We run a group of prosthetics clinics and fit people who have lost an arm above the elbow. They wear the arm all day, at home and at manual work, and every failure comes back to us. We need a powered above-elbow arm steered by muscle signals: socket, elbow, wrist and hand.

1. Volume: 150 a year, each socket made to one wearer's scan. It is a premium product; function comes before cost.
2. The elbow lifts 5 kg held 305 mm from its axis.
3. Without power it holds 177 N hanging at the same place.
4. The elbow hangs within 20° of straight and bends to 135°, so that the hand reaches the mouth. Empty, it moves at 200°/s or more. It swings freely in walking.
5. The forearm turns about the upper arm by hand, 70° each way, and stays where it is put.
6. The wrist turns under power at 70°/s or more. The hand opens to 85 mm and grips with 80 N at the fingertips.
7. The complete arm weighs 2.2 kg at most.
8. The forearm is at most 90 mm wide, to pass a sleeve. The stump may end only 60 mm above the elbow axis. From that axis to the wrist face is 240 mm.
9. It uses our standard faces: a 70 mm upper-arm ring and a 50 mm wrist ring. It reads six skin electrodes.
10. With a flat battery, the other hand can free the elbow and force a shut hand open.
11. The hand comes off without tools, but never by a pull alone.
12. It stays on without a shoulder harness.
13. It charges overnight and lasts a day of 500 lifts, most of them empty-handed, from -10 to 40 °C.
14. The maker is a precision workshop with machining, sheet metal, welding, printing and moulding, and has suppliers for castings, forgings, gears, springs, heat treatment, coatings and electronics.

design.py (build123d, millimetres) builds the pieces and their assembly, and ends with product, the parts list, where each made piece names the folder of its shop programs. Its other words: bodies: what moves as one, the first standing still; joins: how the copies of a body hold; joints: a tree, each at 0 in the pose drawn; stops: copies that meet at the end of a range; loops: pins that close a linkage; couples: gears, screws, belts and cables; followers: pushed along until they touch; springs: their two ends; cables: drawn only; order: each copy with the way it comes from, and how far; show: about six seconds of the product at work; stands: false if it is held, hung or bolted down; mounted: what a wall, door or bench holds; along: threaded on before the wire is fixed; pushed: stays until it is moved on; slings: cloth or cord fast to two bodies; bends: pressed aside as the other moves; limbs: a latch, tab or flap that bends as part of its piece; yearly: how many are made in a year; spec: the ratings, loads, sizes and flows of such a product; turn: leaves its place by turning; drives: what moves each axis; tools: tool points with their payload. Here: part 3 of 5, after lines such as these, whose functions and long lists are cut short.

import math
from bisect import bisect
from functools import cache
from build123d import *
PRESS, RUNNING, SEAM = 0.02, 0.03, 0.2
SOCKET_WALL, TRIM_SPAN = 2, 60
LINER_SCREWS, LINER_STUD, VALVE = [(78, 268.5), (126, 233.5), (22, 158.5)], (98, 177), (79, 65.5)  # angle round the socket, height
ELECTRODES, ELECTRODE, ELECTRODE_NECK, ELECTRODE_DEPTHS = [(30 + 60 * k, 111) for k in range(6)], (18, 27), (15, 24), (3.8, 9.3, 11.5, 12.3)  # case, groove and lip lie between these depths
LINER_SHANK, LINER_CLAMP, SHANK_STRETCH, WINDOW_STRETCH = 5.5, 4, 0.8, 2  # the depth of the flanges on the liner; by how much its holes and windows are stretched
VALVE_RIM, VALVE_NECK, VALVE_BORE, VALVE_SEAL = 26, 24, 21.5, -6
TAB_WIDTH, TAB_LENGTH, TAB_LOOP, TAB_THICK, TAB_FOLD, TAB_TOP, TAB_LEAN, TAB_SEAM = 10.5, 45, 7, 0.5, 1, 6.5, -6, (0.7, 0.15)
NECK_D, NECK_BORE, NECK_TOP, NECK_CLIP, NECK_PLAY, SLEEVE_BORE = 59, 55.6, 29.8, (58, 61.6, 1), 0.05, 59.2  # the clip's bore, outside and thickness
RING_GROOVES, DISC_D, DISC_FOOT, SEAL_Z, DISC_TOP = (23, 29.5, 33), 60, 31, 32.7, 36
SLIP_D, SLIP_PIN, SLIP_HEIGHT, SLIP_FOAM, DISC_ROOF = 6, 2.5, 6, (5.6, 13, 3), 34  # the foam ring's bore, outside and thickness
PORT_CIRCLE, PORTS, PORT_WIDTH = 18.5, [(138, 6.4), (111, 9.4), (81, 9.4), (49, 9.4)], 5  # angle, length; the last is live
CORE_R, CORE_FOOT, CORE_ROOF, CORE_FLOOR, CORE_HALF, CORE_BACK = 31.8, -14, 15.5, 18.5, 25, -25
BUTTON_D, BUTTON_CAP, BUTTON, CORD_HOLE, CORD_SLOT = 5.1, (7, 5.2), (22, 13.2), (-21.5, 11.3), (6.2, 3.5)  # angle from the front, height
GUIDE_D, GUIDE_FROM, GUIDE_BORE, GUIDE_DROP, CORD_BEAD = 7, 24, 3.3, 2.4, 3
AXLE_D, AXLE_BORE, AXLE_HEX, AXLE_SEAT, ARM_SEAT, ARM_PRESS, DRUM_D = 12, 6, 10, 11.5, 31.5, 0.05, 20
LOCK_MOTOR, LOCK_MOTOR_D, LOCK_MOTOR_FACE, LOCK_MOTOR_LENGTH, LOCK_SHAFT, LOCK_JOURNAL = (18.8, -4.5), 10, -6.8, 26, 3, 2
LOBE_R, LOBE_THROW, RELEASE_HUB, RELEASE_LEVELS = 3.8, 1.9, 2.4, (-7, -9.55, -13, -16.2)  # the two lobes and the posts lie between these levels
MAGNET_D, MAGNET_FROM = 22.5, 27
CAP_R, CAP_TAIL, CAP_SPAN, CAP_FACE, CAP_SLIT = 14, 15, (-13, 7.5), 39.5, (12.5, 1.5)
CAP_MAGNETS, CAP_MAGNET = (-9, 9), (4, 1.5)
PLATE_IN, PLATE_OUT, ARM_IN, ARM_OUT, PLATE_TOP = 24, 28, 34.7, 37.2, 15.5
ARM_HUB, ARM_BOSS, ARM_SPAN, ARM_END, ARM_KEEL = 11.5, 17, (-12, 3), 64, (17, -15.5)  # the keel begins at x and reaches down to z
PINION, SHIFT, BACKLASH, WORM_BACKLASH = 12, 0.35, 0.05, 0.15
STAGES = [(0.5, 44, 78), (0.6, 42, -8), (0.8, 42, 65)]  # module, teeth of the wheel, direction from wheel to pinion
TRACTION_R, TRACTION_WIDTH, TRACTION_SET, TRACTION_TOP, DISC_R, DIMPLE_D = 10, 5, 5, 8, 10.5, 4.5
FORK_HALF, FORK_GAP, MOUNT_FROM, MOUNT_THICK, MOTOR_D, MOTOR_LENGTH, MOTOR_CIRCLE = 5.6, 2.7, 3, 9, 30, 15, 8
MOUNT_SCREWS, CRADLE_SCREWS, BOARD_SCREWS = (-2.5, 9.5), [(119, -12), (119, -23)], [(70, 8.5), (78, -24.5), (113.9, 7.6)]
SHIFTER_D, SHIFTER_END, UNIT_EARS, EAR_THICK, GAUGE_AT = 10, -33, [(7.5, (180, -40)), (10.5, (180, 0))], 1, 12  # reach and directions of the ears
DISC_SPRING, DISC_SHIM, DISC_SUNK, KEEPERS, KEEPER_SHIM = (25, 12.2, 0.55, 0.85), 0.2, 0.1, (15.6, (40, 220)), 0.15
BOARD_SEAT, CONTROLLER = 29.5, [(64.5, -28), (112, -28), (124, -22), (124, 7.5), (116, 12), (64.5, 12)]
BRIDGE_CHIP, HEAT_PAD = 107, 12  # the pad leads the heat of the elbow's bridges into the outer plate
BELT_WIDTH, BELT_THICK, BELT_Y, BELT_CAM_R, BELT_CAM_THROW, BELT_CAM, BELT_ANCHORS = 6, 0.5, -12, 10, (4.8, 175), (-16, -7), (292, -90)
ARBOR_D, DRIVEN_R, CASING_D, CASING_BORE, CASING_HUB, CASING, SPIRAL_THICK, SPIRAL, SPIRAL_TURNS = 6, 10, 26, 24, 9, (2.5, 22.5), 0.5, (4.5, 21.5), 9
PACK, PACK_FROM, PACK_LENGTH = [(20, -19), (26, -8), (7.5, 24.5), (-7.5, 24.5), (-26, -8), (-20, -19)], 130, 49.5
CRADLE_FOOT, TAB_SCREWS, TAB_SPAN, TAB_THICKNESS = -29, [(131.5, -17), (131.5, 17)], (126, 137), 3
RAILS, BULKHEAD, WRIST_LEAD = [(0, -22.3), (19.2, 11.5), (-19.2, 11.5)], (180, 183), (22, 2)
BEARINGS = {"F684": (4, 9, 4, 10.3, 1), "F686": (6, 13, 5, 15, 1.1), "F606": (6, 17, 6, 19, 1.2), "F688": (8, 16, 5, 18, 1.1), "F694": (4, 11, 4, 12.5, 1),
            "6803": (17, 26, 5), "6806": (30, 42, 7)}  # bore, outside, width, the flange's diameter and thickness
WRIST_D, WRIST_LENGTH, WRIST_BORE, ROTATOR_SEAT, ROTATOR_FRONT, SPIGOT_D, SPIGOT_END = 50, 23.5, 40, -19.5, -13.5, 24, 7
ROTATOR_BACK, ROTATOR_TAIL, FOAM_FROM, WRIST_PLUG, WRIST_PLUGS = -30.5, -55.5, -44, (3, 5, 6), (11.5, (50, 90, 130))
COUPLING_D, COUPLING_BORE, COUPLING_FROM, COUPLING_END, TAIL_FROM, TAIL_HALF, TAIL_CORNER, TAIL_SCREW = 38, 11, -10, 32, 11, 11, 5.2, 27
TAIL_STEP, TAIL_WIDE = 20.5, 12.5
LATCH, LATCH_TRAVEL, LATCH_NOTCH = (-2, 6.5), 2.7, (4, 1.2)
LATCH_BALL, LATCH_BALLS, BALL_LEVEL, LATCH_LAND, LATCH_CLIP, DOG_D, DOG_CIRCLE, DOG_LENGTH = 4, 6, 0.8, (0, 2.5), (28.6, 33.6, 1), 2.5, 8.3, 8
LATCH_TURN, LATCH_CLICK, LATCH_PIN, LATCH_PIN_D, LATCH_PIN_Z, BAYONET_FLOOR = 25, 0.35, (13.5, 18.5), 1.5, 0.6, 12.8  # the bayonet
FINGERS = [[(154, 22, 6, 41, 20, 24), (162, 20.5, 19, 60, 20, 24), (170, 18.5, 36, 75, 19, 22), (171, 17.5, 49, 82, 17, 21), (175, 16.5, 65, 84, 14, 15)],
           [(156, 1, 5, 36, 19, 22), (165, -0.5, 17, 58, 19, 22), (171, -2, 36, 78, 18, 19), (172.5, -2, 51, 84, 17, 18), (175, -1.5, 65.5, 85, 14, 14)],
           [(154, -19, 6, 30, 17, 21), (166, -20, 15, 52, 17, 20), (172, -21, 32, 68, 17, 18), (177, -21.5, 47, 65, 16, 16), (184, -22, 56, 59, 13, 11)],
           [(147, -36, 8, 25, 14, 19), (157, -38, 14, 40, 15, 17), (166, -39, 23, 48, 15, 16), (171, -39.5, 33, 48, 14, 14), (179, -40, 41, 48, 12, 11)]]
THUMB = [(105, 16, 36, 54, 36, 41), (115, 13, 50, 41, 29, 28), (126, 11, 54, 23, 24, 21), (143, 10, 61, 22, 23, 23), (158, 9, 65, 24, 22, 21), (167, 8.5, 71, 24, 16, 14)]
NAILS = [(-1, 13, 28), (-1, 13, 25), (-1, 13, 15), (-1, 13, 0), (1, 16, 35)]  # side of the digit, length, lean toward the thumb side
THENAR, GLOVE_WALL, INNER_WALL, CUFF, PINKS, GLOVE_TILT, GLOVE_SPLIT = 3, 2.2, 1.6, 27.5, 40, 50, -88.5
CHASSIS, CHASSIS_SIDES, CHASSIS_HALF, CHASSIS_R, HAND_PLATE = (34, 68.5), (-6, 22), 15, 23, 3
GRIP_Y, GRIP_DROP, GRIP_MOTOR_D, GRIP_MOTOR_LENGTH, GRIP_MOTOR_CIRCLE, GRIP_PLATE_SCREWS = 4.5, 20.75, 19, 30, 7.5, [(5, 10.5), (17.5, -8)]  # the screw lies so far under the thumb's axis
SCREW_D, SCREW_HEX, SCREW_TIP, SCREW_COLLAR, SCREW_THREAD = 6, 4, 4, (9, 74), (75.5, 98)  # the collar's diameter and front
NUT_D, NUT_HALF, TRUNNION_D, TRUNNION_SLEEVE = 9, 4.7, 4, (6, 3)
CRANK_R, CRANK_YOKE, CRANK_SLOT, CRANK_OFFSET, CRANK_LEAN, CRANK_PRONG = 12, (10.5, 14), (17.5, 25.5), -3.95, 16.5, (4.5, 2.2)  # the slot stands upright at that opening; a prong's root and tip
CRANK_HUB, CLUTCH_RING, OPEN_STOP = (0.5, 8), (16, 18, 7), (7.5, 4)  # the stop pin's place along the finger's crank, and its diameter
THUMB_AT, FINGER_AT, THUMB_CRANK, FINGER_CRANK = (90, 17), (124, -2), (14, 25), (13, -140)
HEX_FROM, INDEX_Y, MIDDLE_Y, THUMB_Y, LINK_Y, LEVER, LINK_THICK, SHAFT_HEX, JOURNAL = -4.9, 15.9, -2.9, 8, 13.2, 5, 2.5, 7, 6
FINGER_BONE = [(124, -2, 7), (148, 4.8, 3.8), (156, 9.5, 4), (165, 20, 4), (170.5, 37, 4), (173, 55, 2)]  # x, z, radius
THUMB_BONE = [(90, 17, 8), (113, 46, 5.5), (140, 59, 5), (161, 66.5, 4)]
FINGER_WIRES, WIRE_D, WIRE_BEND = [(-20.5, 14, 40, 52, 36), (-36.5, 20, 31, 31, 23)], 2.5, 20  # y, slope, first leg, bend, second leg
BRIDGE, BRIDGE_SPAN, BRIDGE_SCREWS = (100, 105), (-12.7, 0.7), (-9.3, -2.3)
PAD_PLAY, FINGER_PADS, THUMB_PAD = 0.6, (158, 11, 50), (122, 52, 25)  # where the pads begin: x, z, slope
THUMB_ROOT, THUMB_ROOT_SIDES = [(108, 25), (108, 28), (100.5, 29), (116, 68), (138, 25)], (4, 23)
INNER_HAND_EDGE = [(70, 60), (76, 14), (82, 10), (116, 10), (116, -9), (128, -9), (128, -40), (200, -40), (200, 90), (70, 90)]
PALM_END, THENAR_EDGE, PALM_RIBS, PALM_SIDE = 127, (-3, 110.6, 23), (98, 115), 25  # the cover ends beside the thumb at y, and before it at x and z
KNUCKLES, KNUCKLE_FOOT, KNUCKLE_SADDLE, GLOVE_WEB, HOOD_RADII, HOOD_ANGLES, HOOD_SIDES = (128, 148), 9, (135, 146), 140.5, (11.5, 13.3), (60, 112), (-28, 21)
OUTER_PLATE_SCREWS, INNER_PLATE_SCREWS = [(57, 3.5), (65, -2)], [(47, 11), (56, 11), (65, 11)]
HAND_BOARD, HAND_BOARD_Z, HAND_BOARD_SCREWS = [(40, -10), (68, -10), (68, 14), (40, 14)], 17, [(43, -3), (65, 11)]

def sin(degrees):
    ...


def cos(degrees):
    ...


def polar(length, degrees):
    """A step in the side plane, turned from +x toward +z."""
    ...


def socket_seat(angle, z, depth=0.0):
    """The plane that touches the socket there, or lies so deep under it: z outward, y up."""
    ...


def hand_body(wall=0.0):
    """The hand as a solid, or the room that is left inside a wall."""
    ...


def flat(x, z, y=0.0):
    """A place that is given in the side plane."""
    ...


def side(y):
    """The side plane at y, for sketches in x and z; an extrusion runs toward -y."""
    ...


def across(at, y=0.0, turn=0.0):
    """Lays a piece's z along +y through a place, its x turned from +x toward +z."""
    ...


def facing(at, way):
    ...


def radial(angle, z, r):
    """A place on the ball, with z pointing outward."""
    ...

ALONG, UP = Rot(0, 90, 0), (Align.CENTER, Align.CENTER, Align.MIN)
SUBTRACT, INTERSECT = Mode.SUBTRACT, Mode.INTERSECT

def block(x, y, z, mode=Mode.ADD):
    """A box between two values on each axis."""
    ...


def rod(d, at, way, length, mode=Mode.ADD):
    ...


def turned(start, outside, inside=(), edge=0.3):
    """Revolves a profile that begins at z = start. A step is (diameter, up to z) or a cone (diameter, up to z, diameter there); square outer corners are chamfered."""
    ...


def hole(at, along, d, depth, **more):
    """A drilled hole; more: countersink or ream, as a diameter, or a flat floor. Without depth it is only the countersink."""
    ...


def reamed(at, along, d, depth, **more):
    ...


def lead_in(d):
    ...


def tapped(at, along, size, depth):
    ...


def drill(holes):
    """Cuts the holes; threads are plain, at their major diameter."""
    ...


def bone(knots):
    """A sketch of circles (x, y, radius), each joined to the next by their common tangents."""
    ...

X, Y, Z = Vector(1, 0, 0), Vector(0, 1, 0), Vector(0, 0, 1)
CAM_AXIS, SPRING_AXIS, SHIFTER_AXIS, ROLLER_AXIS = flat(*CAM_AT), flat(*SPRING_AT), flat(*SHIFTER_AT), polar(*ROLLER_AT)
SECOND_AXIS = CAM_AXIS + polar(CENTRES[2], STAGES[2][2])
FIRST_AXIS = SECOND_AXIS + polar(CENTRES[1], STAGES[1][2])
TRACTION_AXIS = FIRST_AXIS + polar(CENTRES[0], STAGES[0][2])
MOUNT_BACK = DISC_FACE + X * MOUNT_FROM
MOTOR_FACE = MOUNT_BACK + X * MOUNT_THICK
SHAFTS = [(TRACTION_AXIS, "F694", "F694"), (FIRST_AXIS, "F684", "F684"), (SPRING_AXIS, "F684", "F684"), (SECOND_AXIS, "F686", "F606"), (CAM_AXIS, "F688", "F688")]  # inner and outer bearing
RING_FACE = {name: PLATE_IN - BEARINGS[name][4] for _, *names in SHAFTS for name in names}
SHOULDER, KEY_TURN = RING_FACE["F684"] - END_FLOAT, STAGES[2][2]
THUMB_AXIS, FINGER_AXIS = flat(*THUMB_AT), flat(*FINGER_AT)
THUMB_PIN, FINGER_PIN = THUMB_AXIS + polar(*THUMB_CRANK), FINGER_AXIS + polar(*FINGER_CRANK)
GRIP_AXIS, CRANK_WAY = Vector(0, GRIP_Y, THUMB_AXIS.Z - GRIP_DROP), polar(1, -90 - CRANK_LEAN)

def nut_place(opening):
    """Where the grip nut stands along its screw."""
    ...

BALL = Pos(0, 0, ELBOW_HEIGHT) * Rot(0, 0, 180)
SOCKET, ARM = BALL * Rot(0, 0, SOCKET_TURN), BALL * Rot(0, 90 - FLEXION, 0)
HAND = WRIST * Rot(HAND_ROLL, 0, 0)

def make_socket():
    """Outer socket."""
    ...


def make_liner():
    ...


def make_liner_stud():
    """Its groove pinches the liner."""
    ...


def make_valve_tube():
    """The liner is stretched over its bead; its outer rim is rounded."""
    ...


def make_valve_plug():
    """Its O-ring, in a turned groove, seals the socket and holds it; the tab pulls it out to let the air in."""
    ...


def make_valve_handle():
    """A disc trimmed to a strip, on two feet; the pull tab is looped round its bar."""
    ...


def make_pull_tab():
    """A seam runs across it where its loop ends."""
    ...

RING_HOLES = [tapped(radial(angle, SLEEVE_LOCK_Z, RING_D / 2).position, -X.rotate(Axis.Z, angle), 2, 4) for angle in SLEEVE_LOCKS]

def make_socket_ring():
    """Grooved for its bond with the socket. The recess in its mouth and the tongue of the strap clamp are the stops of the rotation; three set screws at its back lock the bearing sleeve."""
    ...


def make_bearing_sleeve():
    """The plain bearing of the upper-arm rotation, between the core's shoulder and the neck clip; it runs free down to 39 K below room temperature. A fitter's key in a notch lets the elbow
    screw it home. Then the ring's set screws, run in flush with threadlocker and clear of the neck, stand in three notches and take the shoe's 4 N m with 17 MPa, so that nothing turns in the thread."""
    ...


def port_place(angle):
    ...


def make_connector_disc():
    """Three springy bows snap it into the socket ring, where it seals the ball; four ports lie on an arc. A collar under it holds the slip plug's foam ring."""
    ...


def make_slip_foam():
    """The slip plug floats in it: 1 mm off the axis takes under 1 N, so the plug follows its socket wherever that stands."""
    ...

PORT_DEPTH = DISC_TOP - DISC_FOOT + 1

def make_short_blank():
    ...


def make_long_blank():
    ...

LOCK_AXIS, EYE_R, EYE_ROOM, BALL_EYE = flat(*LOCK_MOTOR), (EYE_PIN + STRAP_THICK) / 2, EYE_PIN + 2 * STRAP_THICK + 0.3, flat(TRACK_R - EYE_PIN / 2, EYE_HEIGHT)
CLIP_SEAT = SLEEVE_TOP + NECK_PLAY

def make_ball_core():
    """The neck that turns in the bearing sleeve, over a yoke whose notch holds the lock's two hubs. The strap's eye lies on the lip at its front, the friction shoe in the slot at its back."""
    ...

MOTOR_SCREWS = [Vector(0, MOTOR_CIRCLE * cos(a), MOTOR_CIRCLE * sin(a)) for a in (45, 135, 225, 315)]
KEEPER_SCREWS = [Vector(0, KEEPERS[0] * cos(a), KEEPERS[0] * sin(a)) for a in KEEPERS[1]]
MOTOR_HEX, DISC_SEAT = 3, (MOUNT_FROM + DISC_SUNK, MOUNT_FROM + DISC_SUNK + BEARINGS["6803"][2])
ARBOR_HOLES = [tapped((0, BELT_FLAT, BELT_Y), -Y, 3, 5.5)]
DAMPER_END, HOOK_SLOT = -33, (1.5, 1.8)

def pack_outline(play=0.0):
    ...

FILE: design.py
def pivot_cap(s):
    """Its skirt fits round the hinge arm's hub, and two magnets hold it there."""
    with BuildPart() as cap:
        rod(2 * CAP_R, Y * s * ARM_IN, Y * s, CAP_FACE - ARM_IN)
        fillet(edges().filter_by(GeomType.CIRCLE).sort_by(Axis.Y)[-1 if s > 0 else 0], 1.5)
        block((0, CAP_TAIL), (s * ARM_IN, s * CAP_FACE), CAP_SPAN)
        inside = (s * ARM_IN, s * ARM_OUT)
        rod(2 * ARM_HUB + 0.5, Y * inside[0], Y * s, ARM_OUT - ARM_IN, SUBTRACT)
        block((0, CAP_TAIL), inside, (CAP_SPAN[0], ARM_SPAN[1] + 0.9), SUBTRACT)
        rod(AXLE_D + 0.4, Y * inside[1], Y * s, 1, SUBTRACT)
        block((0, CAP_TAIL), (inside[1], s * (ARM_OUT + 1)), (-2.5, 1.5), SUBTRACT)  # way for the flat cable
        for z in CAP_MAGNETS:
            rod(CAP_MAGNET[0] + 0.2, flat(0, z, inside[1]), Y * s, CAP_MAGNET[1], SUBTRACT)
    return cap.part


def make_outer_cap():
    return pivot_cap(1)


def make_inner_cap():
    return pivot_cap(-1)


FOAM_THICK, FOAM_D = 5, 54.5


def make_foam_disc():
    with BuildPart() as foam:
        with BuildSketch():
            Circle(FOAM_D / 2)
            Circle(7, mode=SUBTRACT)
            with Locations((-WRIST_LEAD[1], WRIST_LEAD[0] - 2.5)):
                Circle(3.5, mode=SUBTRACT)
        extrude(amount=FOAM_THICK)
    return foam.part


# Wrist and hand

ROTATOR_LUGS, WRIST_BEARING = (-17.5, 17.5), COUPLING_FROM + BEARINGS["6806"][2]
WRIST_RING_HOLES = [hole((x, 0, -WRIST_LENGTH), Z, 2.5, 5) for x in ROTATOR_LUGS]


def make_wrist_ring():
    """Holds the rotator, and the ball bearing that takes the hand's tilt."""
    with BuildPart() as ring:
        turned(-WRIST_LENGTH, [(WRIST_D, -16), (WRIST_D - 3, -12), (WRIST_D, -9), (WRIST_D - 3, -5), (WRIST_D, 0)],
               [(30, ROTATOR_SEAT), (WRIST_BORE, ROTATOR_FRONT), (42.5, ROTATOR_FRONT + 1.85), (WRIST_BORE, COUPLING_FROM), (BEARINGS["6806"][1] - PRESS / 2, WRIST_BEARING), (WRIST_D - 4.5, 0)], 0.4)
        drill(WRIST_RING_HOLES)
    return ring.part


BARREL_D, BALL_CIRCLE, LATCH_FLOOR = BEARINGS["6806"][0] - RUNNING, (BEARINGS["6806"][0] - LATCH_BALL) / 2, LATCH[1] - SEAM

BALL_WAYS = [X.rotate(Axis.Z, 360 * k / LATCH_BALLS) for k in range(LATCH_BALLS)]
COUPLING_HOLES = [*(hole((s * COUPLING_D / 2, 0, TAIL_SCREW), -X * s, 3.4, 9, countersink=7.2) for s in (-1, 1)),
                  *(reamed((0, s * DOG_CIRCLE, SPIGOT_END + 0.5), Z, DOG_D - PRESS, 5) for s in (-1, 1)),
                  *(hole(out * BARREL_D / 2 + Z * BALL_LEVEL, -out, d, depth, flat=True) for out in BALL_WAYS for d, depth in ((LATCH_BALL - 0.2, 4), (LATCH_BALL + 0.1, 2.7)))]  # a lip keeps each ball in


def coupling_blank():
    with BuildPart() as blank:
        turned(COUPLING_FROM, [(BARREL_D, WRIST_BEARING - 0.05), (LATCH_CLIP[0], LATCH[0]), (BARREL_D, LATCH_FLOOR), (37, LATCH[1] + LATCH_TRAVEL), (39, TAIL_FROM - 0.5), (COUPLING_D, COUPLING_END)],
               [(SPIGOT_D, SPIGOT_END + 0.5), (COUPLING_BORE, COUPLING_END)], 0.2)
    return blank.part


def tail_outline(play=0.0):
    """The hand's tail from the side, z along it."""
    with BuildSketch(Plane.XZ.offset(-COUPLING_D)) as outline:
        with Locations((0, TAIL_FROM + 50)):
            RectangleRounded(2 * TAIL_HALF - play, 100, TAIL_CORNER + 10 * play)
        with Locations((0, TAIL_STEP + 3 * play + 50)):
            Rectangle(2 * TAIL_WIDE - 3 * play, 100)
    return outline.sketch


def bayonet_slot():
    """The way of a latch pin, seen from outside the barrel: a notch at each end of the turn, and at the unlocked end a leg toward the hand."""
    end, r = BARREL_D / 2 * sin(LATCH_TURN / 2), LATCH_PIN_D / 2 + RUNNING
    notch = [(end - 1, LATCH_CLICK), (end - 0.4, 0), (end, 0), (end, LATCH_CLICK)]
    with BuildSketch() as slot:
        add(bone([(u, LATCH_PIN_Z + lift, r) for u, lift in (*notch, *((-u, lift) for u, lift in notch[::-1]))]))
        add(bone([(0.2 - end, LATCH_PIN_Z + lift, 1) for lift in (LATCH_CLICK, LATCH_TRAVEL)]))
    return slot.sketch


def make_wrist_coupling():
    """The hand's quick-disconnect plug. It slides into the wrist's bearing and over the rotator's spigot; six balls latch in the spigot's groove, and two dogs carry the torque.
    Two bayonet slots lie between the balls, and two cheeks grip the hand's tail."""
    with BuildPart() as coupling:
        add(coupling_blank())
        extrude(tail_outline(), 2 * COUPLING_D, -Y, mode=SUBTRACT)
        for s in (-1, 1):
            extrude(Plane(Y * s * BAYONET_FLOOR, x_dir=-X * s, z_dir=Y * s) * bayonet_slot(), 4, Y * s, mode=SUBTRACT)
        drill(COUPLING_HOLES)
    return coupling.part


LATCH_NOTCHES = [Vector(41.5 / 2 + LATCH_NOTCH[0] / 2 - LATCH_NOTCH[1], 0).rotate(Axis.Z, 45 + 90 * k) for k in range(4)]
LOCK_RING_HOLES = [hole(out * LATCH_PIN[1] + Z * LATCH_PIN_Z, -out, LATCH_PIN_D, 4.5) for s in (-1, 1) for out in [Y.rotate(Axis.Z, LATCH_TURN / 2) * s]]


def make_lock_ring():
    """A wave spring holds its land over the balls, and its two pins in the notches of the bayonet: a pull moves it 0.35 and frees nothing. Turned by 25 degrees past a click of 0.3 N m
    and then drawn toward the hand with 24 N, it lets the balls out."""
    with BuildPart() as ring:
        turned(LATCH[0], [(41.5, -0.3), (2 * LATCH_PIN[1], 1.5), (40, LATCH[1])],
               [(BARREL_D + 2.4, LATCH_LAND[0] - 1), (BARREL_D + 2.4, LATCH_LAND[0], BARREL_D + 0.08), (BARREL_D + 0.08, LATCH_LAND[1]), (37.2, LATCH[1])], 0.3)
        for at in LATCH_NOTCHES:
            rod(LATCH_NOTCH[0], at + Z * LATCH[0], Z, 2, SUBTRACT)
        drill(LOCK_RING_HOLES)
    return ring.part


COAX_D, COAX = 10, (8, 26)
GRIP_PLATE_FRONT, GRIP_MOTOR_BACK = CHASSIS[1] + HAND_PLATE, CHASSIS[1] - GRIP_MOTOR_LENGTH
CHASSIS_HOLES = [{**reamed(GRIP_AXIS + X * CHASSIS[1], -X, GRIP_MOTOR_D + 0.05, GRIP_MOTOR_LENGTH + 2.5), "flat": True}, hole(X * TAIL_FROM, X, COAX_D + 0.1, 28, flat=True),
                 *(tapped((TAIL_SCREW, 0, s * TAIL_WIDE), -Z * s, 3, 9) for s in (-1, 1)), hole((37.6, GRIP_Y - 2, CHASSIS_HALF), -Z, 5, 13),
                 *(tapped(flat(x, z, CHASSIS_SIDES[1]), -Y, 3, 6) for x, z in OUTER_PLATE_SCREWS), *(tapped(flat(x, z, CHASSIS_SIDES[0]), Y, 3, 6) for x, z in INNER_PLATE_SCREWS),
                 *(tapped((x, y, CHASSIS_HALF), -Z, 2, 4) for x, y in HAND_BOARD_SCREWS), *(tapped((CHASSIS[1], y, z), -X, 3, 6) for y, z in GRIP_PLATE_SCREWS)]


def chassis_bar(start, end, play=0.0):
    rod(2 * CHASSIS_R, X * start, X, end - start)
    block((start, end), (CHASSIS_SIDES[0] + play, CHASSIS_SIDES[1] - play), (-CHASSIS_HALF, CHASSIS_HALF), INTERSECT)


def make_hand_chassis():
    with BuildPart() as chassis:
        chassis_bar(*CHASSIS)
        with BuildPart():
            rod(COUPLING_D, X * TAIL_FROM, X, CHASSIS[0] - TAIL_FROM)
            extrude(ALONG * tail_outline(RUNNING), 2 * COUPLING_D, -Y, mode=INTERSECT)
        drill(CHASSIS_HOLES)
    return chassis.part


BUSH_D, CRANK_EYE, FINGER_OPENING = 8, 4.2, 35.1
GRIP_MOTOR_SCREWS = [GRIP_AXIS + Z * s * GRIP_MOTOR_CIRCLE for s in (-1, 1)]
GRIP_PLATE_HOLES = [reamed(GRIP_AXIS + X * GRIP_PLATE_FRONT, -X, BUSH_D - PRESS, 6.5, **lead_in(BUSH_D)), *(hole((GRIP_PLATE_FRONT, y, z), -X, 3.4, 4, countersink=6.8) for y, z in GRIP_PLATE_SCREWS),
                    *(hole(at + X * GRIP_PLATE_FRONT, -X, 2.2, 4, countersink=4.6) for at in GRIP_MOTOR_SCREWS)]


def make_grip_motor_plate():
    """The motor is screwed to its back, which takes its torque. Its bush takes the screw's thrust when the hand opens against its stop, so that none reaches the gearhead."""
    with BuildPart() as plate:
        chassis_bar(CHASSIS[1], GRIP_PLATE_FRONT, SEAM)
        drill(GRIP_PLATE_HOLES)
    return plate.part


CRANK_TAPER = math.degrees(math.asin((FINGER_BONE[0][2] - 0.5 - CRANK_EYE) / FINGER_CRANK[0]))
OPEN_PIN = (FINGER_AXIS + polar(OPEN_STOP[0], FINGER_CRANK[1] - FINGER_OPENING)  # the fingers' cranks meet it when the hand is open
            + polar(FINGER_BONE[0][2] - 0.5 - OPEN_STOP[0] * sin(CRANK_TAPER) + OPEN_STOP[1] / 2 + RUNNING, FINGER_CRANK[1] - FINGER_OPENING - 90 + CRANK_TAPER))


def hand_plate_holes(s):
    y, screws = (CHASSIS_SIDES[1] + HAND_PLATE, OUTER_PLATE_SCREWS) if s > 0 else (CHASSIS_SIDES[0] - HAND_PLATE, INNER_PLATE_SCREWS)
    screws = screws + [(sum(BRIDGE) / 2, z) for z in BRIDGE_SCREWS]
    return [*(reamed(axis + Y * (y - s * HAND_PLATE), Y * s, BUSH_D - PRESS, 6.5, **lead_in(BUSH_D)) for axis in (THUMB_AXIS, FINGER_AXIS)),
            *(hole(flat(x, z, y), -Y * s, 3.4, 4, countersink=6.8) for x, z in screws), reamed(OPEN_PIN + Y * y, -Y * s, OPEN_STOP[1] + s * PRESS, 5)]


HAND_PLATES = {1: [(52, 3), (63, -5.8), (71, -7), (98, -14), (107, -14), (128, -9), (132, 0), (126, 6), (106, 12), (94, 25), (85, 24), (76, 12), (55, 10)],
               -1: [(42, 6), (70, 2), (84, -14), (107, -14), (128, -9), (132, 0), (126, 6), (106, 12), (94, 24), (85, 23), (78, 16), (42, 16)]}


def hand_plate(s):
    with BuildPart() as plate:
        with BuildSketch(side(CHASSIS_SIDES[s > 0])):
            Polygon(*HAND_PLATES[s], align=None)
            fillet(vertices(), 3)
        extrude(amount=-s * HAND_PLATE)
        drill(hand_plate_holes(s))
    return plate.part


def make_thumb_side_plate():
    return hand_plate(1)


def make_palm_plate():
    return hand_plate(-1)


BRIDGE_HOLES = [reamed(GRIP_AXIS + X * BRIDGE[0], X, 6 - PRESS, 9, **lead_in(6)),
                *(tapped((sum(BRIDGE) / 2, y, z), Y * s, 3, 5.8) for y, s in zip(CHASSIS_SIDES, (1, -1)) for z in BRIDGE_SCREWS)]


def make_screw_bridge():
    """Ties the hand's plates and takes the screw's thrust while the hand grips."""
    with BuildPart() as bridge:
        block(BRIDGE, CHASSIS_SIDES, BRIDGE_SPAN)
        drill(BRIDGE_HOLES)
    return bridge.part


def hexagon(size, start, end, mode=Mode.ADD, plane=Plane.XY):
    with BuildSketch(plane.offset(start)) as section:
        RegularPolygon(size / 2, 6, major_radius=False)
    extrude(section.sketch, end - start, mode=mode)


SCREW_FROM, SCREW_SHOULDER, GRIP_HUB = CHASSIS[1] - 4, GRIP_PLATE_FRONT + 1.05, 11


def screw_blank():
    with BuildPart() as blank:
        turned(SCREW_FROM, [(SCREW_D - RUNNING, SCREW_SHOULDER), SCREW_COLLAR, (SCREW_D - 1.4, SCREW_THREAD[0]), (SCREW_D, SCREW_THREAD[1]), (SCREW_TIP - RUNNING, BRIDGE[1])])
    return blank.part


def make_grip_screw():
    """M6 x 1, greased, along z. It pulls 620 N at the rated grip with 0.54 N m, and locks itself. Its hexagon floats in the motor's output."""
    with BuildPart() as screw:
        add(screw_blank())
        rod(SCREW_D, Z * SCREW_FROM, Z, CHASSIS[1] - SEAM - SCREW_FROM, SUBTRACT)
        hexagon(SCREW_HEX, SCREW_FROM, CHASSIS[1])
    return screw.part


NUT_HOLES, TRUNNION_END = [tapped(X * NUT_D / 2, -X, SCREW_D, NUT_D + 2.5)], NUT_HALF + TRUNNION_SLEEVE[1]


def make_grip_nut():
    """A barrel nut; its thread bears 9 MPa at the rated grip. Hardened sleeves on its trunnions run in the crank's slots."""
    with BuildPart() as nut:
        turned(-TRUNNION_END, [(TRUNNION_D + PRESS, -NUT_HALF), (NUT_D, NUT_HALF), (TRUNNION_D + PRESS, TRUNNION_END)])
        drill(NUT_HOLES)
    return nut.part


CRANK_CHEEKS, CRANK_SLOT_WIDTH = (NUT_HALF + 0.1, TRUNNION_END), TRUNNION_SLEEVE[0] + 0.1
CRANK_HOLES = [reamed(Z * (CRANK_HUB[1] - GRIP_Y), -Z, CLUTCH_RING[1], 12, **lead_in(CLUTCH_RING[1]))]


def make_grip_crank():
    """A hardened fork with two slotted cheeks, along y. It sits on a tolerance ring that slips at 18 N m, so that a shut hand can be forced open without current, and is pressed shut again."""
    root, tip = (CRANK_SLOT_WIDTH / 2 + width for width in CRANK_PRONG)
    with BuildPart() as crank:
        with BuildSketch():
            Polygon(*((CRANK_OFFSET + s * half, y) for s in (-1, 1) for half, y in ((root, 0), (root, CRANK_YOKE[1]), (tip, CRANK_SLOT[1]))[::-s]), align=None)
            with Locations((CRANK_OFFSET, CRANK_SLOT[1])):
                SlotCenterToCenter(2 * (CRANK_SLOT[1] - CRANK_SLOT[0]), CRANK_SLOT_WIDTH, rotation=90, mode=SUBTRACT)
        extrude(amount=CRANK_CHEEKS[1], both=True)
        block((-20, 20), (0, CRANK_YOKE[0]), (-20, 20), SUBTRACT)
        with BuildSketch(Plane.XY.offset(CRANK_HUB[0] - GRIP_Y)):
            Circle(CRANK_R)
            with Locations((CRANK_OFFSET, 0)):
                Rectangle(2 * root, CRANK_YOKE[1], align=(Align.CENTER, Align.MIN))
            fillet([v for v in vertices() if v.X > 0 and 0 < v.Y < CRANK_R], 2.6)
        extrude(amount=CRANK_HUB[1] - CRANK_HUB[0])
        block((-20, 20), (CRANK_YOKE[1], CRANK_SLOT[1]), (-CRANK_CHEEKS[0], CRANK_CHEEKS[0]), SUBTRACT)
        drill(CRANK_HOLES)
    return crank.part


def make_clutch_hub():
    with BuildPart() as hub:
        turned(HEX_FROM, [(GRIP_HUB, CRANK_HUB[0] - 1.1), (CLUTCH_RING[1] + 2, CRANK_HUB[0] - 0.1), (CLUTCH_RING[0], CRANK_HUB[1])])
        hexagon(SHAFT_HEX + 0.05, -15, 15, SUBTRACT)
    return hub.part


PIVOT_ENDS, SHAFT_BODY = (CHASSIS_SIDES[0] - HAND_PLATE, CHASSIS_SIDES[1] + HAND_PLATE), (HEX_FROM, INDEX_Y + LEVER)
FINGER_SHAFT_HOLES = [hole(Vector(JOURNAL / 2, 0, y).rotate(Axis.Z, -slope), -X.rotate(Axis.Z, -slope), WIRE_D + 0.05, JOURNAL + 1) for y, slope, *_ in FINGER_WIRES]


def pivot_shaft(start, holes=()):
    """Hexagon bar with a journal at each end."""
    with BuildPart() as shaft:
        turned(start, [(JOURNAL - RUNNING, PIVOT_ENDS[1])])
        hexagon(SHAFT_HEX, *SHAFT_BODY)
        drill(holes)
    return shaft.part


def make_thumb_shaft():
    return pivot_shaft(PIVOT_ENDS[0])


def make_finger_shaft():
    """Index and middle finger sit on its hexagon; its long end carries the wires of the other two."""
    return pivot_shaft(FINGER_WIRES[1][0] - 2, FINGER_SHAFT_HOLES)


LINK_PIN = 4


def lever_holes(crank):
    return [reamed(Vector(crank[0], 0, LEVER).rotate(Axis.Z, -crank[1]), -Z, LINK_PIN - PRESS, LEVER + 2)]


def lever(knots, crank):
    """A digit about its pivot, with the eye for the link's pin."""
    x0, z0, hub = knots[0]
    with BuildPart() as digit:
        with BuildSketch():
            add(bone([(x - x0, z0 - z, r) for x, z, r in knots]))
            add(bone([(0, 0, hub - 0.5), (crank[0] * cos(crank[1]), -crank[0] * sin(crank[1]), CRANK_EYE)]))
        extrude(amount=LEVER)
        hexagon(SHAFT_HEX + 0.05, 0, LEVER, SUBTRACT)
        drill(lever_holes(crank))
    return digit.part


def make_finger():
    return lever(FINGER_BONE, FINGER_CRANK)


def make_thumb():
    return lever(THUMB_BONE, THUMB_CRANK)


LINK_LENGTH = (FINGER_PIN - THUMB_PIN).length
LINK_HOLES = [reamed((x, 0, LINK_THICK), -Z, LINK_PIN + 0.05, LINK_THICK + 2) for x in (0, LINK_LENGTH)]


def make_link():
    with BuildPart() as link:
        extrude(bone([(0, 0, 4), (LINK_LENGTH / 2, 0, 2.5), (LINK_LENGTH, 0, 4)]), LINK_THICK, Z)
        drill(LINK_HOLES)
    return link.part


def finger_wire(first, bend, second):
    with BuildPart() as wire:
        with BuildLine(Plane.XZ) as path:
            leg = Line((-JOURNAL / 2, 0), (first - WIRE_BEND * sin(bend / 2) / cos(bend / 2), 0))
            knuckle = JernArc(leg @ 1, leg % 1, WIRE_BEND, bend)
            PolarLine(knuckle @ 1, second - WIRE_BEND * sin(bend / 2) / cos(bend / 2), bend)
        with BuildSketch(Plane.YZ.offset(-JOURNAL / 2)):
            Circle(WIRE_D / 2)
        sweep(path=path.line)
    return wire.part


def make_ring_wire():
    return finger_wire(*FINGER_WIRES[0][2:])


def make_little_wire():
    return finger_wire(*FINGER_WIRES[1][2:])


def pad(start, rows, knots, y, width, root=None):
    """Fills a digit of the glove beyond a slanted plane, and within its root if it has one. It slides onto its bone lengthwise, and is glued."""
    (x0, z0, r), (x1, z1, _) = knots[-2:]
    back = (x0 + 3 * (x0 - x1), z0 + 3 * (z0 - z1))
    with BuildPart() as filler:
        add(hand_body(GLOVE_WALL + PAD_PLAY))
        with BuildPart(mode=INTERSECT):
            with Locations(Plane(flat(*start[:2]), x_dir=Y, z_dir=polar(1, start[2]))):
                Box(120, 200, 100, align=UP)
            if root:
                add(root)
        add(solids().sort_by_distance(Vector(rows[-2][:3]))[0], mode=Mode.REPLACE)
        with BuildSketch(side(y + width / 2 + 0.1)):
            add(bone([(x, z, radius + 0.1) for x, z, radius in knots]))
            add(bone([(x0, z0, r + 0.1), (*back, r + 0.1)]))
            Polygon(*[knot[:2] for knot in knots[:-1]], back, align=None)
        extrude(amount=width + 0.2, mode=SUBTRACT)
    return filler.part


def wire_pad(rows, y, slope, first, bend, second):
    corner, half = FINGER_AXIS + polar(first, slope), WIRE_BEND * sin(bend / 2) / cos(bend / 2)
    centre = corner - polar(half, slope) + polar(WIRE_BEND, slope + 90)
    line = [FINGER_AXIS, *(centre + polar(WIRE_BEND, slope - 90 + bend * k / 5) for k in range(6)), corner + polar(second, slope + bend)]
    return pad(FINGER_PADS, rows, [(p.X, p.Z, WIRE_D / 2 + 0.1) for p in line], y, WIRE_D)


def make_index_pad():
    return pad(FINGER_PADS, FINGERS[0], FINGER_BONE, INDEX_Y + LEVER / 2, LEVER)


def make_middle_pad():
    return pad(FINGER_PADS, FINGERS[1], FINGER_BONE, MIDDLE_Y + LEVER / 2, LEVER)


def make_ring_pad():
    return wire_pad(FINGERS[2], *FINGER_WIRES[0])


def make_little_pad():
    return wire_pad(FINGERS[3], *FINGER_WIRES[1])


def make_thumb_pad():
    """Its root backs the glove down the gripping side of the thumb, as far as the link's eye."""
    with BuildPart() as root:
        with BuildSketch(side(THUMB_ROOT_SIDES[1])):
            Polygon(*THUMB_ROOT[::-1], align=None)
        extrude(amount=THUMB_ROOT_SIDES[1] - THUMB_ROOT_SIDES[0])
    return pad(THUMB_PAD, THUMB, THUMB_BONE, THUMB_Y + LEVER / 2, LEVER, root.part)


def make_knuckle_pad():
    """Backs the glove at the roots of the fingers. It is glued on index and middle finger, and its hood turns under the palm cover, so that no gap opens between them."""
    with BuildPart() as knuckles:
        block(KNUCKLES, (-50, 50), (KNUCKLE_FOOT, 30))
        hood = Wire.make_polygon([FINGER_AXIS + polar(r, HOOD_ANGLES[0]) + Y * y for r, y in zip(HOOD_RADII + HOOD_RADII[::-1], sorted(2 * HOOD_SIDES))])
        revolve(Face(hood), Axis(FINGER_AXIS, -Y), HOOD_ANGLES[1] - HOOD_ANGLES[0])
        for y in (INDEX_Y, MIDDLE_Y):
            block(KNUCKLE_SADDLE, (y - 1.7, y + LEVER + 1.7), (KNUCKLE_FOOT - 6, KNUCKLE_FOOT))
            with BuildSketch(side(y + LEVER + 0.1)):
                add(bone([(x, z, r + 0.1) for x, z, r in FINGER_BONE]))
            extrude(amount=LEVER + 0.2, mode=SUBTRACT)
        block((GLOVE_WEB, KNUCKLES[1]), (INDEX_Y - 2, INDEX_Y + 1), (0, KNUCKLE_FOOT - 0.5), SUBTRACT)  # room for the glove between the two fingers
        add(hand_body(GLOVE_WALL + PAD_PLAY), mode=INTERSECT)
    return knuckles.part


def inner_hand_opening(play=0.0):
    with BuildPart() as opening:
        with BuildSketch(side(60)):
            Polygon(*INNER_HAND_EDGE, align=None)
            if play:
                offset(amount=-play, kind=Kind.INTERSECTION)
        extrude(amount=120)
    return opening.part


def make_palm_cover():
    """Closes the inner hand over the mechanism, round the thumb's root. Two ribs lead what presses on the palm into the hand's plates."""
    with BuildPart() as cover:
        add(inner_hand_opening(SEAM))
        block((0, PALM_END), (-60, PALM_SIDE), (INNER_HAND_EDGE[2][1] + SEAM, 60), INTERSECT)
        block((0, THENAR_EDGE[1]), (THENAR_EDGE[0], 60), (0, 60), SUBTRACT)
        block((0, PALM_END), (THENAR_EDGE[0], 60), (THENAR_EDGE[2], 60), SUBTRACT)
        with BuildPart(mode=SUBTRACT):
            add(hand_body(GLOVE_WALL + PAD_PLAY + INNER_WALL))
            for y in (PIVOT_ENDS[0], CHASSIS_SIDES[1]):
                block(PALM_RIBS, (y, y + HAND_PLATE), (0, 60), SUBTRACT)
        for s in (-1, 1):
            add(hand_plate(s), mode=SUBTRACT)
        add(hand_body(GLOVE_WALL + PAD_PLAY), mode=INTERSECT)
    return cover.part


def make_inner_hand():
    """The shell round back and sides of the hand; its rear wall is caught between the chassis and the coupling."""
    with BuildPart() as palm:
        add(hand_body(GLOVE_WALL))
        block((0, COUPLING_END), (-60, 60), (-60, 60), SUBTRACT)
        add(inner_hand_opening(), mode=SUBTRACT)
        with BuildPart(mode=SUBTRACT):
            add(hand_body(GLOVE_WALL + INNER_WALL))
            block((0, CHASSIS[0]), (-60, 60), (-60, 60), SUBTRACT)
        with BuildSketch(Plane.YZ.offset(COUPLING_END)):
            Circle(COUPLING_D / 2 + SEAM)
            Rectangle(COUPLING_D + 1, 2 * (TAIL_WIDE + SEAM), mode=INTERSECT)
        extrude(amount=CHASSIS[0] - COUPLING_END, mode=SUBTRACT)
    return palm.part


def glove_recesses():
    """The five nails, and all that lies behind the pinked cuff."""
    with BuildPart() as nails:
        for rows, (face, length, lean) in zip([*FINGERS, THUMB], NAILS):
            tip, joint = Vector(rows[-1][:3]), Vector(rows[-2][:3])
            way = (tip - joint).normalized()
            up = way.cross(Y).normalized() * face
            bed, wide, thick = Plane(tip - way * (length / 2 - (2 if face > 0 else -1)), x_dir=way, z_dir=up * cos(lean) + up.cross(way) * face * sin(lean)), *rows[-2][4:]
            for out in (0.15, 0.7):
                with BuildSketch(bed.offset(out * thick)):
                    RectangleRounded(length - 4 + 12 * out, 1.6 * out * wide, 0.55 * out * wide)
            loft(ruled=True)
        add(hand_body(0.4), mode=SUBTRACT)
    with BuildPart() as cuff:
        block((0, CUFF), (-50, 50), (-50, 50))
        pink = Solid.extrude(Face(Wire.make_polygon([(CUFF - 0.5, -2.2, 22), (CUFF + 1.3, 0, 22), (CUFF - 0.5, 2.2, 22)])), Z * 14)
        add([pink.rotate(Axis.X, 360 * (k + 0.3) / PINKS) for k in range(PINKS)])
    return nails.part, cuff.part


def glove_as_worn():
    with BuildPart() as glove:
        add(hand_body())
        add(hand_body(GLOVE_WALL), mode=SUBTRACT)
        for recess in glove_recesses():
            add(recess, mode=SUBTRACT)
    return glove.part


def make_glove():
    """Its x runs between thumb and fingers."""
    with BuildPart() as glove:
        add(glove_as_worn(), rotation=(0, GLOVE_TILT, 0))
    return glove.part


# Bought parts

HEADS = {"ISO4762": {2.5: (4.5, 2.5), 3: (5.5, 3)}, "ISO7380": {3: (5.7, 1.65), 4: (7.6, 2.2)}, "ISO7045": {2: (4, 1.6)},
         "TAPPING": {2.9: (5.5, 2.41)}, "ISO10642": {2: (4.48, 1.24), 3: (6.72, 1.86)}, "DIN7991": {4: (8, 2)}, "ISO4026": {2: (2, 0), 4: (4, 0)}}


def make_screw(standard, d, length):
    head, high = HEADS[standard][d]
    sunk = standard in ("ISO10642", "DIN7991", "ISO4026")
    top, tip = 0 if sunk else high, (0.2 * d, 0.8 * d - length, d) if standard == "TAPPING" else (0.76 * d, 0.12 * d - length, d)
    with BuildPart() as screw:
        if sunk:
            turned(-length, [tip, (d, -high), *([(d, 0, head)] if high else [])], edge=0)
        elif standard == "ISO4762":
            turned(-length, [tip, (d, 0), (head, 0.9 * high), (head, high, 0.91 * head)], edge=0)
        else:
            turned(-length, [tip, (d, 0), (head, high)], edge=0)
            fillet(edges().filter_by(GeomType.CIRCLE).sort_by(Axis.Z)[-1], min(0.85 * high, 0.25 * head))
        hexagon((0.8 if standard == "ISO4762" else 0.6) * d - 0.4 * (not high), top - (high or d) * 0.55, top, SUBTRACT)
    return screw.part


def make_sleeve(bore, d, length, flange=0.0, thick=1.0):
    """A spacer, bush or ring from z = 0."""
    with BuildPart() as sleeve:
        turned(0, [(flange, thick), (d, length)] if flange else [(d, length)], [(bore, length)], 0)
    return sleeve.part


def make_insert():
    with BuildPart() as insert:
        turned(-4, [(4, 0)], [(3, 0)], 0)
    return insert.part


def race(name):
    bore, outside, *_ = BEARINGS[name]
    return bore + 0.325 * (outside - bore)


def make_inner_ring(name):
    return make_sleeve(BEARINGS[name][0], race(name), BEARINGS[name][2])


def make_outer_ring(name):
    return make_sleeve(race(name) + 0.04, *BEARINGS[name][1:])


def make_dowel(d, length):
    with BuildPart() as dowel:
        turned(0, [(d, length)], edge=d / 10)
    return dowel.part


def make_key(size):
    width, _, _, start, end = size
    with BuildPart() as key:
        with BuildSketch(Plane.YZ):
            with Locations((0, (start + end) / 2)):
                SlotOverall(end - start, width, rotation=90)
        extrude(amount=width)
    return key.part


def make_bore_circlip():
    """DIN 472 40 x 1.75, in its groove of 42.5."""
    with BuildPart() as ring:
        with BuildSketch():
            Circle(21.25)
            with Locations((0, -0.8)):
                Circle(18.1, mode=SUBTRACT)
            with Locations((0, -19)):
                Rectangle(17, 8)
            Circle(21.25, mode=INTERSECT)
            Rectangle(7, 30, align=(Align.CENTER, Align.MAX), mode=SUBTRACT)
            with Locations((-6, -17), (6, -17)):
                Circle(1.25, mode=SUBTRACT)
        extrude(amount=1.75)
    return ring.part


def make_disc_spring(outside, bore, thick, high):
    """As it is squeezed."""
    with BuildPart() as spring:
        revolve(Face(Wire.make_polygon([(outside / 2, 0, 0), (outside / 2, 0, thick), (bore / 2, 0, high), (bore / 2, 0, high - thick)])), Axis.Z)
    return spring.part


def make_spiral_clip(bore, outside, thick):
    """A retaining ring without lugs, in its groove."""
    with BuildPart() as clip:
        turned(0, [(outside, thick)], [(bore, thick)], 0)
        block((0, outside), (-0.5, 0.5), (0, thick), SUBTRACT)
    return clip.part


def make_ball(d):
    with BuildPart() as ball:
        Sphere(d / 2)
    return ball.part


def make_o_ring(bore, cord):
    with BuildPart() as ring:
        Torus((bore + cord) / 2, cord / 2)
    return ring.part


def make_liner_nut():
    """Closed toward the skin. When its sleeve seats, the flange has squeezed the liner by a sixth."""
    with BuildPart() as nut:
        turned(-LINER_CLAMP - 2.6, [(6, -LINER_CLAMP - 1, 12), (12, -LINER_CLAMP), (LINER_SHANK, -SOCKET_WALL - 0.05)], [(0, -LINER_CLAMP - 1.95), (4, -SOCKET_WALL - 0.05)], 0.25)
    return nut.part


def make_electrode():
    """Made for suction sockets: the liner is buttoned into the groove between its case and its lip."""
    with BuildPart() as electrode:
        for size, back, front in zip((ELECTRODE, ELECTRODE_NECK, ELECTRODE), ELECTRODE_DEPTHS, ELECTRODE_DEPTHS[1:]):
            with BuildSketch(Plane.XY.offset(-back)):
                RectangleRounded(*size, 4 if size == ELECTRODE_NECK else 3)
            extrude(amount=back - front)
        with BuildSketch(Plane.XY.offset(-ELECTRODE_DEPTHS[-1])):
            with GridLocations(1, 8, 1, 3):
                SlotOverall(12, 4.5)
        extrude(amount=-0.5)
    return electrode.part


PORT_PINS, INPUT_CASE = (-2, 0, 2), (26, 34, 8)


def make_input_unit():
    with BuildPart() as unit:
        with BuildSketch():
            SlotOverall(PORTS[-1][1] - 0.75, PORT_WIDTH + 0.05)
        extrude(amount=PORT_DEPTH)
        with BuildSketch(Plane.XY.offset(PORT_DEPTH)):
            with Locations((0, INPUT_CASE[1] / 2 - 4)):
                RectangleRounded(*INPUT_CASE[:2], 4)
        extrude(amount=INPUT_CASE[2])
        for x in PORT_PINS:
            rod(0.8, X * x, Z, 4, SUBTRACT)
    return unit.part


def make_signal_port():
    with BuildPart() as port:
        with BuildSketch():
            SlotOverall(6.9, 2.9)
        extrude(amount=-2)
        for x in PORT_PINS:
            rod(0.8, X * x, Z, 3.5)
    return port.part


def make_slip_plug():
    with BuildPart() as plug:
        turned(DISC_FOOT - 5.5, [(1.2, DISC_FOOT - 4.6, SLIP_PIN), (SLIP_PIN, DISC_FOOT - 1), (SLIP_D, DISC_ROOF)], edge=0.3)
    return plug.part


def make_slip_socket():
    with BuildPart() as socket:
        turned(0, [(SLIP_D, SLIP_HEIGHT)], [(0, 1), (SLIP_PIN + 0.1, SLIP_HEIGHT - 1), (SLIP_PIN + 0.1, SLIP_HEIGHT, SLIP_D - 1.4)], 0.3)
    return socket.part


def make_power_button():
    with BuildPart() as button:
        with BuildSketch():
            SlotOverall(*BUTTON_CAP)
        extrude(amount=3.2)
        fillet(edges().group_by(Axis.Z)[-1], 1.6)
        rod(BUTTON_D - 0.1, (0, 0, 0), -Z, 9)
    return button.part


def make_angle_sensor():
    with BuildPart() as sensor:
        block((-6, 6), (-CORE_HALF, -30), (MAGNET_D / 2 + 0.5, 15))
    return sensor.part


def make_strain_gauge():
    with BuildPart() as gauge:
        Box(7, 3, 0.3, align=UP)
    return gauge.part


def make_motor_case(d, length, shaft):
    """A small gear motor from its front face back to z = -length."""
    with BuildPart() as case:
        turned(-length, [(d, 0)], [(0, -4), (shaft, 0)], 0.2)
    return case.part


def make_lock_shaft():
    with BuildPart() as shaft:
        turned(-4, [(LOCK_SHAFT, LOCK_MOTOR_FACE - RELEASE_LEVELS[3]), (LOCK_JOURNAL, 13.5)], edge=0.2)
        block((LOCK_JOURNAL / 2, 2), (-2, 2), (0.1, 14), SUBTRACT)
    return shaft.part


def make_motor_stator():
    with BuildPart() as stator:
        turned(0, [(MOTOR_D, 5), (MOTOR_D - 6.5, MOTOR_LENGTH - 1.5)], [(4, MOTOR_LENGTH - 1.5)])
        for at in MOTOR_SCREWS:
            rod(3, (-at.Z, at.Y), Z, 4.5, SUBTRACT)
    return stator.part


def make_motor_rotor():
    with BuildPart() as rotor:
        turned(5.5, [(MOTOR_D, MOTOR_LENGTH)], [(MOTOR_D - 5.5, MOTOR_LENGTH - 1), (0, MOTOR_LENGTH)])
        rod(4, -Z, Z, MOTOR_LENGTH)
        hexagon(MOTOR_HEX, 2 - MOUNT_FROM - MOUNT_THICK, 0)
    return rotor.part


def ears(reach, angles, d):
    """The flange that holds a unit on the inner plate."""
    first, last = (Vector(reach, 0).rotate(Axis.Z, -angle) for angle in angles)
    with BuildSketch(Plane.XY.offset(-PLATE_OUT)) as flange:
        add(bone([(first.X, first.Y, 2.3), (0, 0, d / 2 + 0.5), (last.X, last.Y, 2.3)]))
        with Locations(first, last):
            Circle(1.1, mode=SUBTRACT)
    extrude(flange.sketch, -EAR_THICK)


def make_actuator_case():
    with BuildPart() as case:
        turned(SHIFTER_END, [(SHIFTER_D, -FORK_HALF)], [(0, -FORK_HALF - 4), (3, -FORK_HALF)], 0)
        ears(*UNIT_EARS[0], SHIFTER_D)
    return case.part

def make_actuator_screw():
    with BuildPart() as screw:
        stop = TRACTION_TOP + FORK_HALF
        turned(-FORK_HALF - 4, [(3, stop), (2.3, stop + 0.65), (3, stop + 1.65)], edge=0)
    return screw.part


def make_e_clip(groove, outside, thick):
    with BuildPart() as clip:
        with BuildSketch():
            Circle(outside / 2)
            Circle(groove / 2, mode=SUBTRACT)
            Polygon((0, 0), (8, -5.8), (8, 5.8), align=None, mode=SUBTRACT)
        extrude(amount=thick)
    return clip.part


def make_damper_case():
    with BuildPart() as case:
        turned(DAMPER_END, [(15, -PLATE_OUT)])
        ears(*UNIT_EARS[1], 14)
        rod(7, Z * DAMPER_END, Z, 6, SUBTRACT)
    return case.part


def make_damper_rotor():
    with BuildPart() as rotor:
        with BuildSketch(Plane.XY.offset(DAMPER_END)):
            Circle(3.5)
            with BuildSketch(mode=SUBTRACT):
                Circle(2.02)
                with Locations((2.52, 0)):
                    Rectangle(2, 5, mode=SUBTRACT)
        extrude(amount=-DAMPER_END - PLATE_OUT - 0.2)
    return rotor.part


SPIRAL_ENDS = (ARBOR_D / 2 - HOOK_SLOT[1] + 0.2, CASING_BORE / 2 + 0.4)


def make_spiral_spring():
    """Half circles that grow from a hook in the arbor to a bridle in the casing, whose nose slips out of its slot at 0.6 N m, before the coils close. It works at 850 MPa at most."""
    first, last, halves = (ARBOR_D + SPIRAL_THICK) / 2 + 0.05, (CASING_BORE - SPIRAL_THICK) / 2 - 0.05, 2 * SPIRAL_TURNS
    step = (last - first) / halves
    with BuildPart() as spring:
        with BuildSketch(Plane.XY.offset(SPIRAL[0])):
            with BuildLine():
                for side_of in (-SPIRAL_THICK / 2, SPIRAL_THICK / 2):
                    for k in range(halves):
                        CenterArc(((k % 2 - 0.5) * step, 0), first + (k + 0.5) * step + side_of, 180 * (k % 2), 180)
                for r in (first, last):
                    Line((r - SPIRAL_THICK / 2, 0), (r + SPIRAL_THICK / 2, 0))
            make_face()
            for a, b in ((SPIRAL_ENDS[0], first + SPIRAL_THICK / 2), (last - SPIRAL_THICK / 2, SPIRAL_ENDS[1])):
                with Locations(((a + b) / 2, 0)):
                    Rectangle(b - a, SPIRAL_THICK)
        extrude(amount=SPIRAL[1] - SPIRAL[0])
    return spring.part


def make_cell_pack():
    with BuildPart() as pack:
        extrude(Plane.YZ * pack_outline(), PACK_LENGTH, X)
    return pack.part


def make_heat_pad():
    with BuildPart() as heat_pad:
        Box(HEAT_PAD, HEAT_PAD, BOARD_SEAT - PLATE_OUT, align=UP)
    return heat_pad.part


def make_charging_socket():
    with BuildPart() as socket:
        turned(-0.8, [(8, 0), (6, 8)], [(4, 1), (0, 8)], 0.2)
        rod(1, Z * -0.3, Z, 1.5)
    return socket.part


PLUG_PLACES = [Rot(0, 0, angle) * Pos(WRIST_PLUGS[0], 0, ROTATOR_BACK) for angle in WRIST_PLUGS[1]]


def make_rotator_case():
    with BuildPart() as case:
        turned(ROTATOR_TAIL, [(16, ROTATOR_BACK), (29.8, ROTATOR_SEAT), (WRIST_BORE - 0.05, ROTATOR_FRONT)], [(0, ROTATOR_SEAT), (SPIGOT_D, ROTATOR_FRONT)])
        for x in ROTATOR_LUGS:
            rod(2.45, (x, 0, ROTATOR_SEAT), -Z, 3)
        with Locations(*PLUG_PLACES):
            Box(WRIST_PLUG[1] - 0.02, WRIST_PLUG[0] - 0.02, 3, align=UP, mode=SUBTRACT)
    return case.part


def make_wrist_plug():
    with BuildPart() as plug:
        block((-WRIST_PLUG[1] / 2, WRIST_PLUG[1] / 2), (-WRIST_PLUG[0] / 2, WRIST_PLUG[0] / 2), (-WRIST_PLUG[2], 3))
    return plug.part


def make_rotator_output():
    """The driven spigot, with its latch groove, six holes for the dogs and the coaxial plug."""
    with BuildPart() as output:
        turned(ROTATOR_SEAT, [(SPIGOT_D - RUNNING, SPIGOT_END), (4, SPIGOT_END + 9)], edge=0.8)
        with Locations((0, 0, BALL_LEVEL)):
            Torus(BALL_CIRCLE, LATCH_BALL / 2 + 0.02, mode=SUBTRACT)
        for out in BALL_WAYS:
            rod(DOG_D + 0.1, out.rotate(Axis.Z, 90) * DOG_CIRCLE + Z * SPIGOT_END, -Z, 4.5, SUBTRACT)
    return output.part


def make_coax_socket():
    with BuildPart() as socket:
        turned(COAX[0], [(COAX_D, COAX[1])], [(4.05, SPIGOT_END + 10), (0, COAX[1])])
    return socket.part


def make_grip_motor():
    with BuildPart() as case:
        turned(-GRIP_MOTOR_LENGTH, [(GRIP_MOTOR_D, 0)], [(0, -6), (7, 0)], 0.2)
        for s in (-1, 1):
            rod(2, X * s * GRIP_MOTOR_CIRCLE, -Z, 4, SUBTRACT)
    return case.part


def make_grip_output():
    with BuildPart() as output:
        turned(-6, [(7, -0.5)], edge=0)
        hexagon(SCREW_HEX + 0.1, -5, 0, SUBTRACT)
    return output.part


def at_holes(holes, lift=0.0):
    """The places of the screws that go into holes, so far out of their mouths."""
    return [facing(Vector(h["at"]) - Vector(h["along"]) * lift, -Vector(h["along"])) for h in holes]


def sunk(holes):
    """The places of the M3 screws in the countersunk ones among the holes."""
    return [place for h in holes if "countersink" in h and h["d"] == 3.4 for place in at_holes([h], (HEADS["ISO10642"][3][0] - h["countersink"]) / 2)]


def both_sides(axis, y):
    """A place on either side of the arm, the inner first, with z pointing outward."""
    return [facing(axis + Y * s * y, Y * s) for s in (-1, 1)]


def seat(spot, depth=0.0):
    return SOCKET * Location(socket_seat(*spot, depth))


CAM_SHAFT = ARM * across(CAM_AXIS, 0, KEY_TURN)
GEAR_AXES = [TRACTION_AXIS, FIRST_AXIS, SECOND_AXIS, CAM_AXIS]
PINION_SHAFTS = [ARM * across(axis, 0, way + 180 + 180 / PINION) for axis, (_, _, way) in zip(GEAR_AXES, STAGES)]
GEAR_WHEELS = [ARM * across(axis, 0, way) for axis, (_, _, way) in zip(GEAR_AXES[1:], STAGES)]
BALANCER, SHIFTER, MOTOR = ARM * across(SPRING_AXIS), ARM * across(SHIFTER_AXIS), ARM * Pos(MOTOR_FACE) * ALONG
LOCK_DRIVE, HUBS, CORD_WAY = BALL * across(LOCK_AXIS, LOCK_MOTOR_FACE) * Rot(180, 0, 0), {1: BALL, -1: BALL * Rot(0, 0, 180)}, BALL * radial(*CORD_HOLE, 0)
GRIP_DRIVE, PLUG_IN = HAND * Pos(GRIP_AXIS + X * CHASSIS[1]) * ALONG, HAND * ALONG
GRIP_SCREW, NUT_AT = HAND * Pos(GRIP_AXIS) * ALONG, GRIP_AXIS + X * nut_place(0)
KEEPER_PLACES = [*(ARM * facing(MOUNT_BACK + at - X * KEEPER_SHIM, -X) for at in KEEPER_SCREWS), BALANCER * at_holes(ARBOR_HOLES, BELT_THICK)[0]]
HANDLE = seat(VALVE) * Rot(0, 0, TAB_LEAN)
LINK_WAY = math.degrees(math.atan2((FINGER_PIN - THUMB_PIN).Z, (FINGER_PIN - THUMB_PIN).X))
SMALL_BEARINGS = [ARM * place for axis, *_ in SHAFTS[1:3] for place in both_sides(axis, RING_FACE["F684"])]
SECOND_BEARINGS = [ARM * facing(SECOND_AXIS + Y * s * RING_FACE[name], Y * s) for s, name in ((-1, "F686"), (1, "F606"))]
CRADLE_INSERTS = [*(place for at in CRADLE_SCREWS for place in both_sides(flat(*at), PLATE_IN)), *(facing((x, y, CRADLE_FOOT), -Z) for x, y in TAB_SCREWS)]
BEAD_AT = Vector(-GUIDE_DROP / 2, 0, CORE_R - 5.2)

if __name__ == "__main__":
    assembly = Compound(children=[
        SOCKET * make_socket(),  # Socket-1
        SOCKET * make_liner(),  # Liner-1
        *[seat(spot, 0.4) * make_screw("ISO7380", 4, 5) for spot in LINER_SCREWS],  # Liner screw
        *[seat(spot) * make_liner_nut() for spot in LINER_SCREWS],  # Liner nut
        seat(LINER_STUD) * make_liner_stud(),  # Liner stud-1
        *[seat(spot) * make_electrode() for spot in ELECTRODES],  # Electrode
        seat(VALVE) * make_valve_tube(),  # Valve tube-1
        seat(VALVE) * make_valve_plug(),  # Valve plug-1
        seat(VALVE, -VALVE_SEAL) * make_o_ring(18, 2),  # Valve ring-1
        HANDLE * make_valve_handle(),  # Valve handle-1
        HANDLE * Pos(0, TAB_TOP, 0.2) * Rot(0, 0, 90) * make_pull_tab(),  # Pull tab-1
        BALL * make_socket_ring(),  # Socket ring-1
        BALL * make_bearing_sleeve(),  # Bearing sleeve-1
        *[BALL * place * make_screw("ISO4026", 2, 5) for place in at_holes(RING_HOLES)],  # Sleeve screw
        BALL * make_connector_disc(),  # Connector disc-1
        BALL * Pos(0, 0, SEAL_Z) * make_o_ring(DISC_D - 3, 1.5),  # O-ring-1
        BALL * port_place(PORTS[0][0]) * make_short_blank(),  # Short blank-1
        *[BALL * port_place(angle) * make_long_blank() for angle, _ in PORTS[1:3]],  # Long blank
        BALL * port_place(PORTS[3][0]) * make_signal_port(),  # Signal port-1
        BALL * Pos(0, 0, DISC_ROOF - SLIP_FOAM[2]) * make_slip_foam(),  # Slip foam-1
        BALL * make_slip_plug(),  # Slip plug-1
        BALL * port_place(PORTS[3][0]) * make_input_unit(),  # Input unit-1

        BALL * make_ball_core(),  # Ball core-1
        BALL * Pos(0, 0, CLIP_SEAT) * make_spiral_clip(*NECK_CLIP),  # Neck clip-1
